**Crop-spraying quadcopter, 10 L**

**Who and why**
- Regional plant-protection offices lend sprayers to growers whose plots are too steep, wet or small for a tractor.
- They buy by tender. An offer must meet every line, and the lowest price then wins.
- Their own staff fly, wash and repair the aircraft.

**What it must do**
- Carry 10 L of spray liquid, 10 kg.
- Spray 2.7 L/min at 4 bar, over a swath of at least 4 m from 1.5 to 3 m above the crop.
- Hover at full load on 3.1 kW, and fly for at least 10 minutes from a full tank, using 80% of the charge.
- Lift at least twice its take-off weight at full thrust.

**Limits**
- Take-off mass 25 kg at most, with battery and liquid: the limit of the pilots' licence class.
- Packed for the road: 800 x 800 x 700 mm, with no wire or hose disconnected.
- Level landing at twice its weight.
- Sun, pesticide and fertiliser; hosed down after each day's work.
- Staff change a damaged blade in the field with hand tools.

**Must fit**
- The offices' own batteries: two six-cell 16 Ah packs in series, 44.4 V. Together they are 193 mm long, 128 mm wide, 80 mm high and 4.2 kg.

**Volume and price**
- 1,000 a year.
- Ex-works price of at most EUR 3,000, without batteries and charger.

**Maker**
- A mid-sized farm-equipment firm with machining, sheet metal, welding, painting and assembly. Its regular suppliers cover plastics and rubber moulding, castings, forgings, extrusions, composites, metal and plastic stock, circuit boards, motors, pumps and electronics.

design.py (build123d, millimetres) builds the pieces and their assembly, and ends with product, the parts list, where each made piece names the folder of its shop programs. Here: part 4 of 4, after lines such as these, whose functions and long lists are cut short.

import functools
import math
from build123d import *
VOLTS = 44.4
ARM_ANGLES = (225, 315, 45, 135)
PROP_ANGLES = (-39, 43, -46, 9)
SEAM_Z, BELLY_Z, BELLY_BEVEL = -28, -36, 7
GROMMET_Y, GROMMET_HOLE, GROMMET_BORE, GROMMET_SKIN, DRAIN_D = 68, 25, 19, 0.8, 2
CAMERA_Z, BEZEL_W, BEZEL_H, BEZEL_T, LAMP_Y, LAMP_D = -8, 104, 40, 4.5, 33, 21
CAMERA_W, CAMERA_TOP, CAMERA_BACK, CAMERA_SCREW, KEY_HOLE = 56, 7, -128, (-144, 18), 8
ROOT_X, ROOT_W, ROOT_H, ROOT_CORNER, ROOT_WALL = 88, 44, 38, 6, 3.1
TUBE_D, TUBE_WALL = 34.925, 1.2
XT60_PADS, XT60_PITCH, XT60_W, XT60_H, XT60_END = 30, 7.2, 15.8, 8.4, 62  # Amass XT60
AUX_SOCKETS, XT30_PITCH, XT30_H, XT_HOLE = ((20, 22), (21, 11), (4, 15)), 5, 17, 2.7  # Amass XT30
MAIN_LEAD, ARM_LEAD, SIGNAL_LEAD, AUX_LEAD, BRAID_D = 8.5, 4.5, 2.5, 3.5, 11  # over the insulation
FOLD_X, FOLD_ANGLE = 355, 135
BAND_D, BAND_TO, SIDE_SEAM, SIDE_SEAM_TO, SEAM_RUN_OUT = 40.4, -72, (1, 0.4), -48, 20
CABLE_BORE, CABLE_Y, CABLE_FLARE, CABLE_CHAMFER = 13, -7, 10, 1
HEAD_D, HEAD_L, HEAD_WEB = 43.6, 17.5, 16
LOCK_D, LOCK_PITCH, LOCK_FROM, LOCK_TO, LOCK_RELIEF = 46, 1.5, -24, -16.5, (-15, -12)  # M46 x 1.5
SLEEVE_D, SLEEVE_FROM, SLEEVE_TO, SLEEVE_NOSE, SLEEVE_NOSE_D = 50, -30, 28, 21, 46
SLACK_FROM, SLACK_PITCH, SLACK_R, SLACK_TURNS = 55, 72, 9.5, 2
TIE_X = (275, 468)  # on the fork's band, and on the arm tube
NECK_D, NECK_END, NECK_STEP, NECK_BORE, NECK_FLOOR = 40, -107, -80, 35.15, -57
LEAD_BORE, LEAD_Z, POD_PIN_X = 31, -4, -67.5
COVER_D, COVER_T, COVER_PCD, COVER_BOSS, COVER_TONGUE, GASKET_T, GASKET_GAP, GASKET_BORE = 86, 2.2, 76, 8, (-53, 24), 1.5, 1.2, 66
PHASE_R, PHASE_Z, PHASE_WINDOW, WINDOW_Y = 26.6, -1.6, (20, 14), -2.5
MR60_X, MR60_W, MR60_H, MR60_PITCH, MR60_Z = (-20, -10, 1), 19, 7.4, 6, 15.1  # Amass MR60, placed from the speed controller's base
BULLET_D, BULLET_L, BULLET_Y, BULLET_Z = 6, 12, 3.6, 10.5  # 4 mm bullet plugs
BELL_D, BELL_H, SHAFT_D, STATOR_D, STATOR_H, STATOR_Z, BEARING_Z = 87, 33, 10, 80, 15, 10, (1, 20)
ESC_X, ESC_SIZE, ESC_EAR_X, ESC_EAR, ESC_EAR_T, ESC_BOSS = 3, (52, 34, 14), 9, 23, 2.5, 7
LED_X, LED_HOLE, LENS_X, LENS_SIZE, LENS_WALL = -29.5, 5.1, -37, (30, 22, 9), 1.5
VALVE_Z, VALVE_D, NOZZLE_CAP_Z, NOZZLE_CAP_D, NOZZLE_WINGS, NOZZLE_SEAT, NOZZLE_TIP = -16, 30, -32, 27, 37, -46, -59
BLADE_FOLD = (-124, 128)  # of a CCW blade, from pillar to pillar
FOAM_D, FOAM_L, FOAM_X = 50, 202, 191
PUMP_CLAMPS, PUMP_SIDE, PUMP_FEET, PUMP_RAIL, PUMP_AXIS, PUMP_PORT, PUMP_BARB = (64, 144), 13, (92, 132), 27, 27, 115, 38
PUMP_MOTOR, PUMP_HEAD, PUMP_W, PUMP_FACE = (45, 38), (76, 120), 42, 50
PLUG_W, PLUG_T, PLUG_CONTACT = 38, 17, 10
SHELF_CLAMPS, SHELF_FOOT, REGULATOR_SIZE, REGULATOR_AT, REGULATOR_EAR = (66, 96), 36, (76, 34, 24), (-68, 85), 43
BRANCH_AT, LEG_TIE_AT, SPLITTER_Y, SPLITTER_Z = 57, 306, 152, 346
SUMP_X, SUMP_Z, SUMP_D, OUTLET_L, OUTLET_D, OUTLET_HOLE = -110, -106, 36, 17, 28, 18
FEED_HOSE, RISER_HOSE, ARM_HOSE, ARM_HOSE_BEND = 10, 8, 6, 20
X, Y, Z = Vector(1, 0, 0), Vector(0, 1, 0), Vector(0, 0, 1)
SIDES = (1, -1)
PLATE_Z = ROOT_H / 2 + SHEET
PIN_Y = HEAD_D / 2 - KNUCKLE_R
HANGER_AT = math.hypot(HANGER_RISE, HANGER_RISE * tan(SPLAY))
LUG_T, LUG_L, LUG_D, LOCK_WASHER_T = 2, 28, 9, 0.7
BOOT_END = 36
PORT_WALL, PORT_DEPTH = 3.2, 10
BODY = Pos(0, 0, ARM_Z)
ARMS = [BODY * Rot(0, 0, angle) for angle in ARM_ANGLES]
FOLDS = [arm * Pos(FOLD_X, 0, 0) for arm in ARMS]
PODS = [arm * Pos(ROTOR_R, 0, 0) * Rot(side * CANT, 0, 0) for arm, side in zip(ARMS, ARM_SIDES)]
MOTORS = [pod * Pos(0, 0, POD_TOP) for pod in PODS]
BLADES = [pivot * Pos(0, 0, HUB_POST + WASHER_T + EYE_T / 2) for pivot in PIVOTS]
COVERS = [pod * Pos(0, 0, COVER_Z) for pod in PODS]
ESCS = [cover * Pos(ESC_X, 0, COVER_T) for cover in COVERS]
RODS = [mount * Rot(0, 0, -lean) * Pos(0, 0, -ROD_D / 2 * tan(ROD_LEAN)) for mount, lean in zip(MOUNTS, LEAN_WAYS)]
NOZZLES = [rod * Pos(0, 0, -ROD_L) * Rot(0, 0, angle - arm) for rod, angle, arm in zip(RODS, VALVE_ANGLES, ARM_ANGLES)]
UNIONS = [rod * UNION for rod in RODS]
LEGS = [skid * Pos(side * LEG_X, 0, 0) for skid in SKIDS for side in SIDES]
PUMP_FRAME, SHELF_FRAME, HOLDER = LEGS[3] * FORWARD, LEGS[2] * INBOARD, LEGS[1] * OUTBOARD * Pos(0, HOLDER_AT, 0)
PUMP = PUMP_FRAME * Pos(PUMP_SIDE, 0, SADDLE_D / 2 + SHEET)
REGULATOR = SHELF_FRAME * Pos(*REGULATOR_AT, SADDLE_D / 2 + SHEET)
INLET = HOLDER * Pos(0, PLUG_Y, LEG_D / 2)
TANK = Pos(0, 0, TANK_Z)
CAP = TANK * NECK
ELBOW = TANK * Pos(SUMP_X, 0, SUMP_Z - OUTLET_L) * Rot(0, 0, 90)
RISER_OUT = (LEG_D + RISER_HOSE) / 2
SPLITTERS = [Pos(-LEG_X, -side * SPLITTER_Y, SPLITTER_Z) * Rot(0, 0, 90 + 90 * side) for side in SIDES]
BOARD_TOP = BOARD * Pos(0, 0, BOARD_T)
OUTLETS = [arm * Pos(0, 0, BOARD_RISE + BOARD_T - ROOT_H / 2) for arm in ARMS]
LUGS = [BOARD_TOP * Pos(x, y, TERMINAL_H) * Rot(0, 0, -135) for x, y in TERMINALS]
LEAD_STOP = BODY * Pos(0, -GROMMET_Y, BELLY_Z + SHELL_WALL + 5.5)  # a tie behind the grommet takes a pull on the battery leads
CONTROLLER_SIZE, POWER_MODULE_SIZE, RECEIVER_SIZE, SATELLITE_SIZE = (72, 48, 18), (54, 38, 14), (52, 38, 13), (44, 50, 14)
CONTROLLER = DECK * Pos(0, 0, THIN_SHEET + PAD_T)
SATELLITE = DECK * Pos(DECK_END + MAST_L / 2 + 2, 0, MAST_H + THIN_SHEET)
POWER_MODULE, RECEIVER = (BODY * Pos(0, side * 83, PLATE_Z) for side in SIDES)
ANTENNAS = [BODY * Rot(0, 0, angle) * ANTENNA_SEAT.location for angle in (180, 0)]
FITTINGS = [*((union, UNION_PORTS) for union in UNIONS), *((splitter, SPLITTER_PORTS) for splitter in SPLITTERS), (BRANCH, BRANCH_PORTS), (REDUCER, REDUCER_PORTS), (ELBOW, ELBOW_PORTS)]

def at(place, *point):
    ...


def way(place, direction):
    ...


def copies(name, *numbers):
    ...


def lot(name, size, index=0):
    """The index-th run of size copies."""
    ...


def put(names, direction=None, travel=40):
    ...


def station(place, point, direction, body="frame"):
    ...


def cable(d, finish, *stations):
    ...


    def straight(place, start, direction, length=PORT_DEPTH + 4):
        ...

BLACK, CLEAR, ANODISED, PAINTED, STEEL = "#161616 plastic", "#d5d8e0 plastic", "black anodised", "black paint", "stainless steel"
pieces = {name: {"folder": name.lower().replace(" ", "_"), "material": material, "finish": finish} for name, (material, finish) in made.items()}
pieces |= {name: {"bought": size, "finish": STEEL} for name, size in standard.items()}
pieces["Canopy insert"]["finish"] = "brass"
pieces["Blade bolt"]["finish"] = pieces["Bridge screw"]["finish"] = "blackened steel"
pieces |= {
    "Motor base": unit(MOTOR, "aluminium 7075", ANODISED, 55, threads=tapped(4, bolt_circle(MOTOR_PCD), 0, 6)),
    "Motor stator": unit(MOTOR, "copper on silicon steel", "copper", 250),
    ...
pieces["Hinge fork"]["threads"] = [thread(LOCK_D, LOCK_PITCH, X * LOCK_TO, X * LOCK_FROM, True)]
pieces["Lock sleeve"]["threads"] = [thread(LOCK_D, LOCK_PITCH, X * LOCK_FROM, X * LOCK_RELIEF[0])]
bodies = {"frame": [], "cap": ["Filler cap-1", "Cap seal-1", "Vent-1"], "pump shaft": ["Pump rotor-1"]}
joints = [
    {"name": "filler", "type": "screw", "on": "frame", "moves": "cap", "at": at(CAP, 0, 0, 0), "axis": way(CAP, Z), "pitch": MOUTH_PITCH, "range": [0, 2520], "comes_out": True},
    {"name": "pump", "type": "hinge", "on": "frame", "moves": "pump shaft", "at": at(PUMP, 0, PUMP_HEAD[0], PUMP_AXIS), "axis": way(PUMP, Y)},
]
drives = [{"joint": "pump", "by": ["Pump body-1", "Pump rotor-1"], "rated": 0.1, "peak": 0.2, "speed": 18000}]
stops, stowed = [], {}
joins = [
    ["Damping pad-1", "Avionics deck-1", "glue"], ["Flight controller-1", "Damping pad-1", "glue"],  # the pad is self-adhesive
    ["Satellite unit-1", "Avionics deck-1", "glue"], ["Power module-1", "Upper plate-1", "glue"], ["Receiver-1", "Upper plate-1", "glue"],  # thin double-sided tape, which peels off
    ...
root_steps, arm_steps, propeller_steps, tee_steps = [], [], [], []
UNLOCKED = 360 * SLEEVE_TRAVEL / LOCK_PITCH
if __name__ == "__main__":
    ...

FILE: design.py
    for k, (arm, leg) in enumerate(zip(ARMS, LEGS)):
        n, out, up, down, along_rod = k + 1, way(arm, X), way(PODS[k], Z), way(PODS[k], -Z), way(RODS[k], -Z)
        own = lambda *names: [f"{name}-{n}" for name in names]
        blades, washers, sleeves = lot("Blade CCW" if k % 2 else "Blade CW", 2, k // 2), lot("Blade washer", 4, k), lot("Root sleeve", 5, k)
        bushes, journals, shims, springs, bolts = (lot(f"Blade {name}", 2, k) for name in ("bush", "journal", "shim", "spring", "bolt"))
        controller = own("Speed controller", "Phase plug") + lot("Feed plug", 2, k)
        stator, bell = own("Motor base", "Motor stator") + lot("Motor bearing", 2, k), own("Motor bell", "Motor magnets")
        nozzle = own("Nozzle body", "Valve cap", "Nozzle cap", "Nozzle strainer", "Nozzle tip", "Nozzle collet")
        bodies[f"arm {n}"] = [*own("Hinge tongue", "Arm tube", "Pod", "Clamp cap", "Pod gasket", "Pod cover", "Pod pin", "Status LED", "Lamp lens", "Rod mount", "Drop rod", "Nozzle screw", "Nozzle nut", "Tube pin", "Hose union", "Nozzle hose"),
                              *stator, *controller, *nozzle, *lot("Clamp screw", 4, k), *lot("Motor screw", 4, k), *lot("Cover screw", 4, k), *lot("Controller screw", 2, k), *lot("Mount screw", 2, k),
                              *lot("Small collet", 2, k), f"Arm tie-{n}"]
        bodies[f"sleeve {n}"] = own("Lock sleeve")
        bodies[f"rotor {n}"] = [*bell, *own("Propeller hub", "Bridge plate"), *lot("Bridge screw", 4, k), *lot("Hub screw", 4, k), *journals, *washers, *shims, *springs, *bolts]
        across = (ARM_ANGLES[k] + 270 - PROP_ANGLES[k]) % 360 - 180
        stow = {f"lock {n}": UNLOCKED, f"rotor {n}": across, f"blade {n}a": 90, f"blade {n}b": -90}  # sleeve off, blades laid back along the arm
        stowed |= stow
        joints += [
            {"name": f"fold {n}", "type": "hinge", "on": "frame", "moves": f"arm {n}", "at": at(FOLDS[k], 0, PIN_Y, 0), "axis": list(Z), "range": [0, FOLD_ANGLE], "after": stow, "holds_by": own("Hinge pin", "Hinge tongue")},
            {"name": f"lock {n}", "type": "screw", "on": f"arm {n}", "moves": f"sleeve {n}", "at": at(FOLDS[k], 0, 0, 0), "axis": out, "pitch": LOCK_PITCH, "range": [0, UNLOCKED], "comes_out": True},  # off the fork's thread after five turns, it slides the rest
            {"name": f"rotor {n}", "type": "hinge", "on": f"arm {n}", "moves": f"rotor {n}", "at": at(MOTORS[k], 0, 0, STATOR_Z), "axis": up},
        ]
        for side, name in enumerate(blades):
            body = f"blade {n}{'ab'[side]}"
            bodies[body] = [name, bushes[side]]
            # The disc spring presses the upper thrust washer on the blade, which then holds four times its own weight; in flight the blade's own pull holds it out.
            joints.append({"name": body, "type": "hinge", "on": f"rotor {n}", "moves": body, "at": at(BLADES[2 * k + side], 0, 0, 0), "axis": up, "range": sorted((-1) ** n * angle for angle in BLADE_FOLD), "holds_by": [washers[2 * side + 1], name]})
        drives.append({"joint": f"rotor {n}", "by": own("Motor stator", "Motor bell"), "rated": 2, "peak": 4.5, "speed": 29700})
        stops += [{"joint": f"fold {n}", "at": angle, "between": own("Hinge tongue", "Hinge fork")} for angle in (0, FOLD_ANGLE)]
        joins += [[*own(a, b), how] for a, b, how in (
            ("Root collar", "Inner arm", "press"), ("Hinge fork", "Inner arm", "glue"), ("Fork rivet", "Inner arm", "stake"), ("Hinge pin", "Hinge fork", "press"), ("Arm tube", "Hinge tongue", "glue"), ("Tube pin", "Arm tube", "glue"),
            ("Pod pin", "Arm tube", "glue"), ("Pod", "Arm tube", "clamp"), ("Clamp cap", "Arm tube", "clamp"), ("Status LED", "Pod cover", "glue"), ("Lamp lens", "Pod cover", "glue"),
            ("Nozzle hose", "Nozzle body", "press"), ("Nozzle hose", "Hose union", "press"),  # push-in ports
            ("Drop rod", "Rod mount", "glue"), ("Nozzle body", "Drop rod", "clamp"), ("Leg socket", "Leg", "clamp"), ("Tank hanger", "Leg", "clamp"), ("Leg boot", "Leg socket", "press"))]
        joins += [[bush, name, "press"] for bush, name in zip(bushes, blades)] + [[sleeve, f"Inner arm-{n}", "press"] for sleeve in sleeves]
        joins += [[f"Fork tie-{n}", f"Hinge fork-{n}", "tie"], [f"Arm tie-{n}", f"Arm tube-{n}", "tie"], [f"Skid sleeve-{n}", f"Skid-{k // 2 + 1}", "press"]]
        joins += [[half, tube, "clamp"] for half in own("Outer tee", "Inner tee") for tube in (f"Leg-{n}", f"Skid-{k // 2 + 1}")]
        root_steps += [
            {"group": f"root {n}", "steps": [put(own("Inner arm")), put(sleeves, Z), put(own("Root collar"), out, 180), put(own("Hinge fork"), out, 60), put(own("Fork rivet"), -Z), put(own("Sleeve ring"), out)]},
            put(f"@root {n}", Z, 60),
        ]
        arm_steps += [
            {"group": f"tube {n}", "steps": [put(own("Hinge tongue")), put(own("Arm tube"), out), put(own("Tube pin"), -Z)]},
            put(f"@tube {n}", out), put(own("Hinge pin"), Z), put(own("Lock sleeve"), out, 280),
            {"group": f"cover {n}", "steps": [put(own("Pod cover")), put(own("Pod gasket"), up), put(own("Status LED"), up), put(own("Lamp lens"), down), put(controller, up), put(lot("Controller screw", 2, k), up)]},
            {"group": f"pod {n}", "steps": [put(own("Pod")), put(stator + bell, up), put(lot("Motor screw", 4, k), down)]},
            put(f"@pod {n}", out, 60), put(own("Pod pin"), down), put(own("Clamp cap"), up), put(lot("Clamp screw", 4, k), up),
            put(f"@cover {n}", down),  # its plugs are mated while it hangs below the pod
            put(lot("Cover screw", 4, k), down), put(own("Rod mount"), down),
            *({"put": [screw], "path": [way(PODS[k], Z * -11), way(PODS[k], Y * side * 60)]} for screw, side in zip(lot("Mount screw", 2, k), SIDES)), put(own("Drop rod"), along_rod, 70),
            put(own("Nozzle hose")) | {"in_place": "threaded"},  # it is fed out of the rod's end, pushed into the nozzle and drawn back with it
            put(nozzle, along_rod), put(own("Nozzle screw"), way(NOZZLES[k], Y)), put(own("Nozzle nut"), way(NOZZLES[k], -Y)),
        ]
        propeller_steps += [put(own("Propeller hub"), up), put(lot("Hub screw", 4, k), up), put(journals, up), put(washers[::2], up)]
        for side, name, bush in zip("ab", blades, bushes):
            propeller_steps += [{"group": f"blade {n}{side}", "steps": [put(name), put(bush, up)]}, put(f"@blade {n}{side}", up)]
        propeller_steps += [put(washers[1::2], up), put(shims, up), put(springs, up), put(own("Bridge plate"), up), put(lot("Bridge screw", 4, k) + bolts, up)]
        tee_steps += [put(own("Outer tee"), way(leg, Y)), put(own("Inner tee"), way(leg, -Y)), put(lot("Tee screw", 2, k), way(leg, Y)), put(lot("Tee nut", 2, k) + own("Skid screw"), way(leg, -Y))]

    def pinch_steps(k):
        out = X * (-1) ** k
        sideways = lambda names, *moves: {"put": names, "path": [way(LEGS[k], move) for move in moves]}
        return [put([f"Socket pinch screw-{k + 1}", *lot("Hanger screw", 2, k)], way(LEGS[k], out), 200),
                sideways([f"Socket pinch nut-{k + 1}"], out * -20, Z * -30, Y * 150), sideways(lot("Hanger nut", 2, k), out * -10, Y * 100)]

    def saddle_steps(frame, k, plate, nuts):
        front, back = way(frame, Z), way(frame, -Z)
        return [put(lot("Saddle", 2, k), front, 15), put(lot("Saddle", 2, k + 2), back, 15), {"group": plate, "steps": [put(f"{plate}-1"), put(nuts, back)]}, put(f"@{plate}", front, 20),
                put(lot("Saddle screw", 4, k), front, 32), put(lot("Saddle nut", 4, k), back, 10)]

    collets = {ARM_HOSE: iter(lot("Small collet", 12)), RISER_HOSE: iter(lot("Middle collet", 6)), FEED_HOSE: iter(lot("Large collet", 2))}
    *unions, left, right, tee, reducer, elbow = ([name, *(next(collets[port[0]]) for port in ports)] for name, (_, ports) in zip(
        [*lot("Hose union", 4), *lot("Hose splitter", 2), "Hose tee-1", "Hose reducer-1", "Outlet elbow-1"], FITTINGS))
    hose_steps = [
        put(elbow, -Z, 20), put("Sump hose-1", way(ELBOW, X), 20), put(reducer, way(ELBOW, X), 15), put("Hose clip-1", way(PUMP, X), 15), put("Pressure hose-1", way(PUMP, -X), 20),
        put("Hose clip-2", way(PUMP, -X)), put(tee, way(PUMP, -X), 20), put(["Suction hose-1", "Left riser-1", "Right riser-1"]) | {"in_place": "threaded"},
        *(put(names, way(place, Z), 13) for names, place in zip((left, right), SPLITTERS)), *(put(names, way(place, -X), 15) for names, place in zip(unions, UNIONS)),
    ]
    order = [
        put("Lower plate-1"), put(lot("Board spacer", 4), Z), put(lot("Board screw", 4), -Z),
        {"group": "board", "steps": [put("Distribution board-1"), put(lot("Power terminal", 2), Z), put(lot("Arm socket", 4) + lot("Arm plug", 4), Z), put(lot("Aux socket", 3) + lot("Aux plug", 3), Z)]},
        put("@board", Z), put(lot("Board nut", 4), Z), put(lot("Cable lug", 2), Z), put(lot("Terminal washer", 2), Z), put(lot("Terminal screw", 2), Z), put(lot("Terminal boot", 2), Z),
        {"group": "camera", "steps": [put(["Camera-1", "Camera lens-1", *lot("Headlamp glass", 2)]), put("Camera seal-1", X)]}, put("@camera", Z), put(lot("Camera screw", 2), -Z), *root_steps,
        {"group": "upper plate", "steps": [put("Upper plate-1"), put(lot("Deck spacer", 4), Z), put(lot("Deck screw", 4), -Z)]},
        put("@upper plate", Z), put(lot("Leg socket", 4), -Z), put(lot("Root bolt", 20), Z, 60), put(lot("Root nut", 8), -Z),
        put(["Power module-1", "Receiver-1", "Avionics deck-1"], Z), put(lot("Deck screw", 4, 1), Z), put(["Damping pad-1", "Satellite unit-1"], Z), put("Flight controller-1", Z),
        {"group": "belly", "steps": [put("Belly-1"), put(["Grommet-1", "Pump grommet-1", *lot("Blind grommet", 2)], -Z), put("Seam tape-1", Z)]},
        put("@belly", -Z, 100), put(lot("Belly screw", 4), Z), put("Lead tie-1") | {"in_place": "tied"}, *(put(boot, way(leg, -Z)) for boot, leg in zip(lot("Leg boot", 4), LEGS)),
        {"group": "canopy", "steps": [put("Canopy-1"), put(lot("Canopy insert", 4), -Z, 80), put(lot("Canopy standoff", 4), -Z, 80), *(step for n, place in enumerate(ANTENNAS, 1) for step in (
            put([f"Antenna base-{n}", f"Antenna whip-{n}"], way(place, Z)), put(f"Antenna nut-{n}", way(place, -Z), 15)))]},
        put("@canopy", Z, 130), put(lot("Canopy screw", 4), -Z, 200),  # the antennas are plugged in while the canopy is raised
        {"group": "tray", "steps": [put("Battery tray-1"), put("Stop pad-1", -X), put("Stop pad-2", X), put(lot("Battery strap", 2)) | {"in_place": "threaded"}]},
        {"group": "tank", "steps": [put("Tank-1"), put(lot("Tank nut", 8), Z), put("Outlet boss-1", -Z), put("Filler neck-1", way(CAP, Z)), put(lot("Tank hanger", 4), Z, 70), put(lot("Tank bolt", 4), Z, 70), put("@tray", Z), put(lot("Tray screw", 4), Z)]},
        put("Leg-1", way(LEGS[0], -Z)), put("@tank", way(LEGS[0], -Z), 300),  # the other legs go in one by one; their splay sets the tank's height
        *(put(f"Leg-{k + 1}", way(LEGS[k], -Z), 200) for k in (1, 2, 3)), *(step for k in range(4) for step in pinch_steps(k)),
        put(lot("Skid", 2), -Z), *tee_steps, *(put(f"Skid sleeve-{k + 1}", way(leg, X * (-1) ** k), FOAM_L) for k, leg in enumerate(LEGS)),
        *saddle_steps(PUMP_FRAME, 0, "Pump bracket", lot("Clinch nut", 4)), put(["Pump body-1", "Pump cover-1", "Pump rotor-1"], -X), put(lot("Pump screw", 7) + lot("Foot screw", 4), -X),
        *saddle_steps(SHELF_FRAME, 1, "Regulator plate", copies("Clinch nut", 5, 6)), put("Pump regulator-1", way(REGULATOR, Z), 20), put(copies("Foot screw", 5, 6), way(REGULATOR, Z), 20),
        put(["Battery socket-1", "Socket boot-1"], way(HOLDER, Z)), put("Socket holder-1", way(HOLDER, Z)), {"put": ["Saddle-9"], "path": [way(HOLDER, Z * -11), way(HOLDER, Y * 10), way(HOLDER, X * 150)]},
        put(lot("Saddle screw", 2, 4), way(HOLDER, Z)), put(lot("Saddle nut", 2, 4), way(HOLDER, -Z), 7),
        *arm_steps, *hose_steps, put(lot("Fork tie", 4) + lot("Arm tie", 4) + lot("Leg tie", 3) + ["Sump tie-1"]) | {"in_place": "tied"}, put("Filler strainer-1", way(CAP, Z)),
        put(bodies["cap"], way(CAP, Z), 30), *propeller_steps,
    ]

    # Rails. 44.4 V: two 6S 16 Ah packs in series, strapped to the tray for flight and plugged into the battery socket; 70 A hovering, 150 A climbing, 242 A at full thrust.
    #   The packs are the operator's, and must bring their own cell protection, but may have no fuse. The aircraft must carry its own, 250 A slow, which is still missing here.
    #   The speed controllers limit each motor to 60 A.
    #   It runs by a 250 A socket, two 16 mm2 silicone leads and 250 A terminals to the distribution board (250 A), and by XT60 plugs and 12 AWG pairs (60 A peak)
    #   to the four 80 A speed controllers. The arms have no fuses: one that opened would bring the aircraft down.
    #   The pump regulator (4 A), the power module (3 A) and the camera with its lamps (1 A) each have a fuse of their own and an XT30 plug.
    # 12 V, 3 A: from the pump regulator to the pump. 5 V, 1 A: from the power module to the flight controller, and from there to the receiver and the satellite unit.
    # Each speed controller feeds its motor by a keyed plug and three 12 AWG phase leads (60 A peak) and its status LED by a twin lead, and is commanded by a signal lead from the flight controller.
    # The motors have no brakes or encoders. There is no stop button: they are disarmed by radio, and the battery socket is the isolator.
    RED, DARK, GREY = "red rubber", "black rubber", "light grey rubber"
    coil = Helix(SLACK_PITCH, SLACK_TURNS * SLACK_PITCH, SLACK_R, X * SLACK_FROM, X)  # in each arm tube: it pays out the 37 mm that the fold takes
    slack = [(coil @ (n / 4 / SLACK_TURNS), coil % (n / 4 / SLACK_TURNS)) for n in range(4 * SLACK_TURNS + 1)]
    cables = []
    for side, lug in zip(SIDES, LUGS):
        cables.append(cable(MAIN_LEAD, DARK, station(lug, (LUG_L, 0, LUG_D / 2), X), *straight(LEAD_STOP, (side * MAIN_LEAD / 2, 0, 2), -Z, 12), station(BODY, (-27 + 3.6 * side, -80, -86 - 2.6 * side), (-0.6, -0.35, -0.7)),
                            station(BODY, (-46 + 4.2 * side, -112, -110 - 1.3 * side), (0, -1, -0.3)), station(BODY, (-18, -144 + 3.1 * side, -108 + 3.1 * side), (1, -0.2, 0.35)),
                            station(INLET, (-BOOT_END, side * MAIN_LEAD / 2, PLUG_T / 2), X)))
    for k, (arm, pod, union) in enumerate(zip(ARMS, PODS, UNIONS)):
        body, (ahead, beside) = f"arm {k + 1}", (math.copysign(1, v) for v in way(arm, X)[:2])
        inlet = ESC_X - ESC_SIZE[0] / 2
        through_hinge = lambda y, z: [station(FOLDS[k], (-HEAD_WEB - 8, CABLE_Y + y, z), X), station(FOLDS[k], (HEAD_WEB + 4, CABLE_Y + y, z), X, body)]
        through_arm = lambda y, z: [station(arm, (ROOT_X + 25, y, z), X), *through_hinge(y, z), *(station(FOLDS[k], point + Vector(0, y, z), heading, body) for point, heading in slack),
                                    station(pod, (NECK_FLOOR - 5, y, LEAD_Z + z), X, body)]
        for side, colour in zip(SIDES, (RED, DARK)):
            cables.append(cable(ARM_LEAD, colour, station(OUTLETS[k], (XT60_END, side * XT60_PITCH / 2, XT60_H / 2), X), *through_arm(side * 2.5, -1.5),
                                station(ESCS[k], (-ESC_SIZE[0] / 2 - BULLET_L, side * BULLET_Y, BULLET_Z), X, body)))
        cables.append(cable(SIGNAL_LEAD, GREY, station(CONTROLLER, (ahead * 20, beside * CONTROLLER_SIZE[1] / 2, 6), Y * beside), station(BODY, (ahead * 24, beside * 40, PLATE_Z + 2), -Z), station(arm, (66, 0, 6), X),
                            *through_arm(0, 2.5), station(ESCS[k], (-ESC_SIZE[0] / 2, -9, BULLET_Z), X, body)))
        # A braided sleeve guards the three leads in the hinge, and makes them stiff enough to push back into the tube as the arm is unfolded.
        cables.append(cable(BRAID_D, "black fabric", *through_hinge(0, 0), station(FOLDS[k], *slack[0], body)))
        # The phase leads lie three quarters of a turn round the pod, so that the cover can hang 60 below it.
        for n in (-1, 0, 1):
            r = PHASE_R + n * ARM_LEAD
            cables.append(cable(ARM_LEAD, DARK, station(ESCS[k], (MR60_X[2], PHASE_R + n * MR60_PITCH, MR60_Z), X, body),
                                *(station(pod * Rot(0, 0, angle), (r, 0, PHASE_Z), -Y, body) for angle in range(45, -136, -45)), station(MOTORS[k], (-r, 0, 0), (0, 1, 1.5), body)))
        cables.append(cable(1.5, GREY, station(COVERS[k], (inlet, 0, COVER_T + 4), -X, body), station(COVERS[k], (LED_X + 1.5, 0, COVER_T + 4), -X, body)))
        under, splitter = -(TUBE_D + ARM_HOSE) / 2, SPLITTERS[k // 2]
        start = [station(splitter, (6 * ahead * beside, 0, z), Z) for z in (33 - PORT_DEPTH, 36)]
        if ahead < 0:
            start.append(station(arm, (200, beside * -28, -17), (1, beside * 0.25, 0.05)))
        else:
            bend = Pos(start[-1][1]) * Pos(X * ARM_HOSE_BEND)
            start += [*(station(bend * Rot(0, angle, 0), X * -ARM_HOSE_BEND, Z) for angle in (45, 90)), station(BODY, (95, beside * 150, -58), (1, beside * 0.15, 0))]
        cables.append(cable(ARM_HOSE, CLEAR, *start, station(arm, (TIE_X[0], 0, -(BAND_D + ARM_HOSE) / 2), X), station(FOLDS[k], (SLEEVE_FROM, 0, under - 11), X), station(arm, (TIE_X[1], 0, under), X, body),
                            station(union, (-20, 0, 0), X, body), station(union, (PORT_DEPTH - 15, 0, 0), X, body)))
    aux = [station(BOARD_TOP, (x, y, XT30_H), Z) for x, y in AUX_SOCKETS]
    down_leg = lambda x, y: [station(BODY, (x, GROMMET_Y, BELLY_Z), -Z), station(BODY, (25 + x, 112, -68), (0.5, 1, -0.3)), station(LEGS[2], (x, RISER_OUT, LEG_TIE_AT), -Z),
                             station(LEGS[2], (x - 24, RISER_OUT, HANGER_AT + 15), -Z), station(REGULATOR, (y, REGULATOR_SIZE[1] / 2, 12), -Y)]
    # Each antenna lead has a service loop, so that the canopy can be lifted off and set beside the body.
    service_loop = lambda side: [station(BODY * Pos(0, side * 72, 46 + angle / 90) * Rot(0, 0, angle + 90 - 90 * side), (24, 0, 0), Y) for angle in range(0, 721, 90)]
    cables += [
        cable(AUX_LEAD, DARK, aux[0], station(BODY, (-1, 42, 18), Y), station(BODY, (-2, 64, 0), (0, 0.4, -1)), *down_leg(-2, 10)),
        cable(SIGNAL_LEAD, GREY, station(CONTROLLER, (10, CONTROLLER_SIZE[1] / 2, 6), Y), station(BODY, (10, 46, PLATE_Z), (0, 0.5, -1)), station(BODY, (4, 66, -8), -Z), *down_leg(2, 18)),
        cable(4, DARK, station(REGULATOR, (-22, REGULATOR_SIZE[1] / 2, 12), Y), station(PUMP, (8, 166, -8), Z), station(PUMP, (6, PUMP_HEAD[1] + 20, PUMP_AXIS - 6), -Y)),
        cable(AUX_LEAD, RED, aux[1], station(BODY, (5, 42, 24), (0, 1, 0.4)), station(POWER_MODULE, (3, -POWER_MODULE_SIZE[1] / 2, 7), Y)),
        cable(3, RED, aux[2], station(BODY, (-19, 12, 16), -X), station(BODY, (CAMERA_BACK, 6, CAMERA_Z), -X)),
        cable(3, GREY, station(POWER_MODULE, (-8, -POWER_MODULE_SIZE[1] / 2, 9), -Y), station(CONTROLLER, (-8, CONTROLLER_SIZE[1] / 2, 6), -Y)),
        cable(3, GREY, station(RECEIVER, (0, RECEIVER_SIZE[1] / 2, 9), Y), station(CONTROLLER, (0, -CONTROLLER_SIZE[1] / 2, 6), Y)),
        cable(3, GREY, station(SATELLITE, (-SATELLITE_SIZE[0] / 2, 0, 6), -X), station(CONTROLLER, (CONTROLLER_SIZE[0] / 2, 0, 12), -X)),
        cable(SIGNAL_LEAD, GREY, station(RECEIVER, (-10, RECEIVER_SIZE[1] / 2, 6), Y), station(BODY, (-16, -34, 18), (-0.5, 1, -0.5)), station(BODY, (-55, -8, 8), -X), station(BODY, (CAMERA_BACK, -6, CAMERA_Z), -X)),
        cable(1.8, DARK, station(RECEIVER, (-18, RECEIVER_SIZE[1] / 2, 9), Y), station(BODY, (-21, -52, 38), Z), *service_loop(-1), station(BODY, (-4, -122, 20), (0.2, -0.3, -1)), station(ANTENNAS[0], (0, 0, -9), Z)),
        cable(1.8, DARK, station(RECEIVER, (12, RECEIVER_SIZE[1] / 2, 9), Y), station(BODY, (14, -40, 46), (0, 0.6, 1)), station(BODY, (18, 0, 60), Y), *service_loop(1),
              station(BODY, (4, 122, 20), (-0.2, 0.3, -1)), station(ANTENNAS[1], (0, 0, -9), Z)),
    ]

    every = lambda joint, value: {f"{joint} {n}": value for n in range(1, 5)}
    spin = lambda turns: {"pump": 360 * turns, **{f"rotor {n}": (-1) ** n * 360 * turns for n in range(1, 5)}}
    product = {
        "name": "10 L agricultural spraying quadcopter",
        "yearly": 1000,
        "pieces": pieces, "bodies": bodies, "joins": joins, "joints": joints, "stops": stops, "drives": drives, "order": order, "cables": cables,
        "balances": True,  # it flies
        "tools": [{"on": "Tank-1", "at": at(TANK, 0, 0, 0), "payload_kg": 10}],
        "carries": [{"on": ["Tank-1"], "newtons": 100}, {"on": ["Battery tray-1"], "newtons": 42}],
        "show": [
            {"move": stowed, "seconds": 0.8}, {"move": every("fold", FOLD_ANGLE), "seconds": 1.1}, {"move": every("fold", 0), "seconds": 1.1}, {"move": dict.fromkeys(stowed, 0), "seconds": 0.8},
            {"move": spin(6), "seconds": 3, "steady": True},
        ],
        "spec": {
            "grams": 10600,  # an estimate, dry and without the flight battery: 10.1 kg of frame, spray gear and propulsion, and 0.5 kg of avionics
            "volts": VOLTS, "watts": 3100,
            "loads": [{"on": "Pod-1", "newtons": 140, "way": list(Z), "at": at(MOTORS[0], 0, 0, 0)}],  # one rotor's full thrust
            "flows": [  # one passage, 2.7 L/min at 4 bar from four nozzles; the pump and the arms' hoses lie between these stretches
                {"of": "water", "bar": 0, "in": at(TANK, SUMP_X, 0, SUMP_Z), "out": at(PUMP, PUMP_BARB - 2, PUMP_PORT, PUMP_AXIS), "bore": 4},
                *({"of": "water", "bar": 4, "in": at(PUMP, 2 - PUMP_BARB, PUMP_PORT, PUMP_AXIS), "out": at(splitter, 6, 0, 22), "bore": 3} for splitter in SPLITTERS),
                {"of": "water", "bar": 4, "in": at(UNIONS[0], -4, 0, 0), "out": at(NOZZLES[0], 0, 0, NOZZLE_TIP + 5), "bore": 3},
            ],
        },
    }
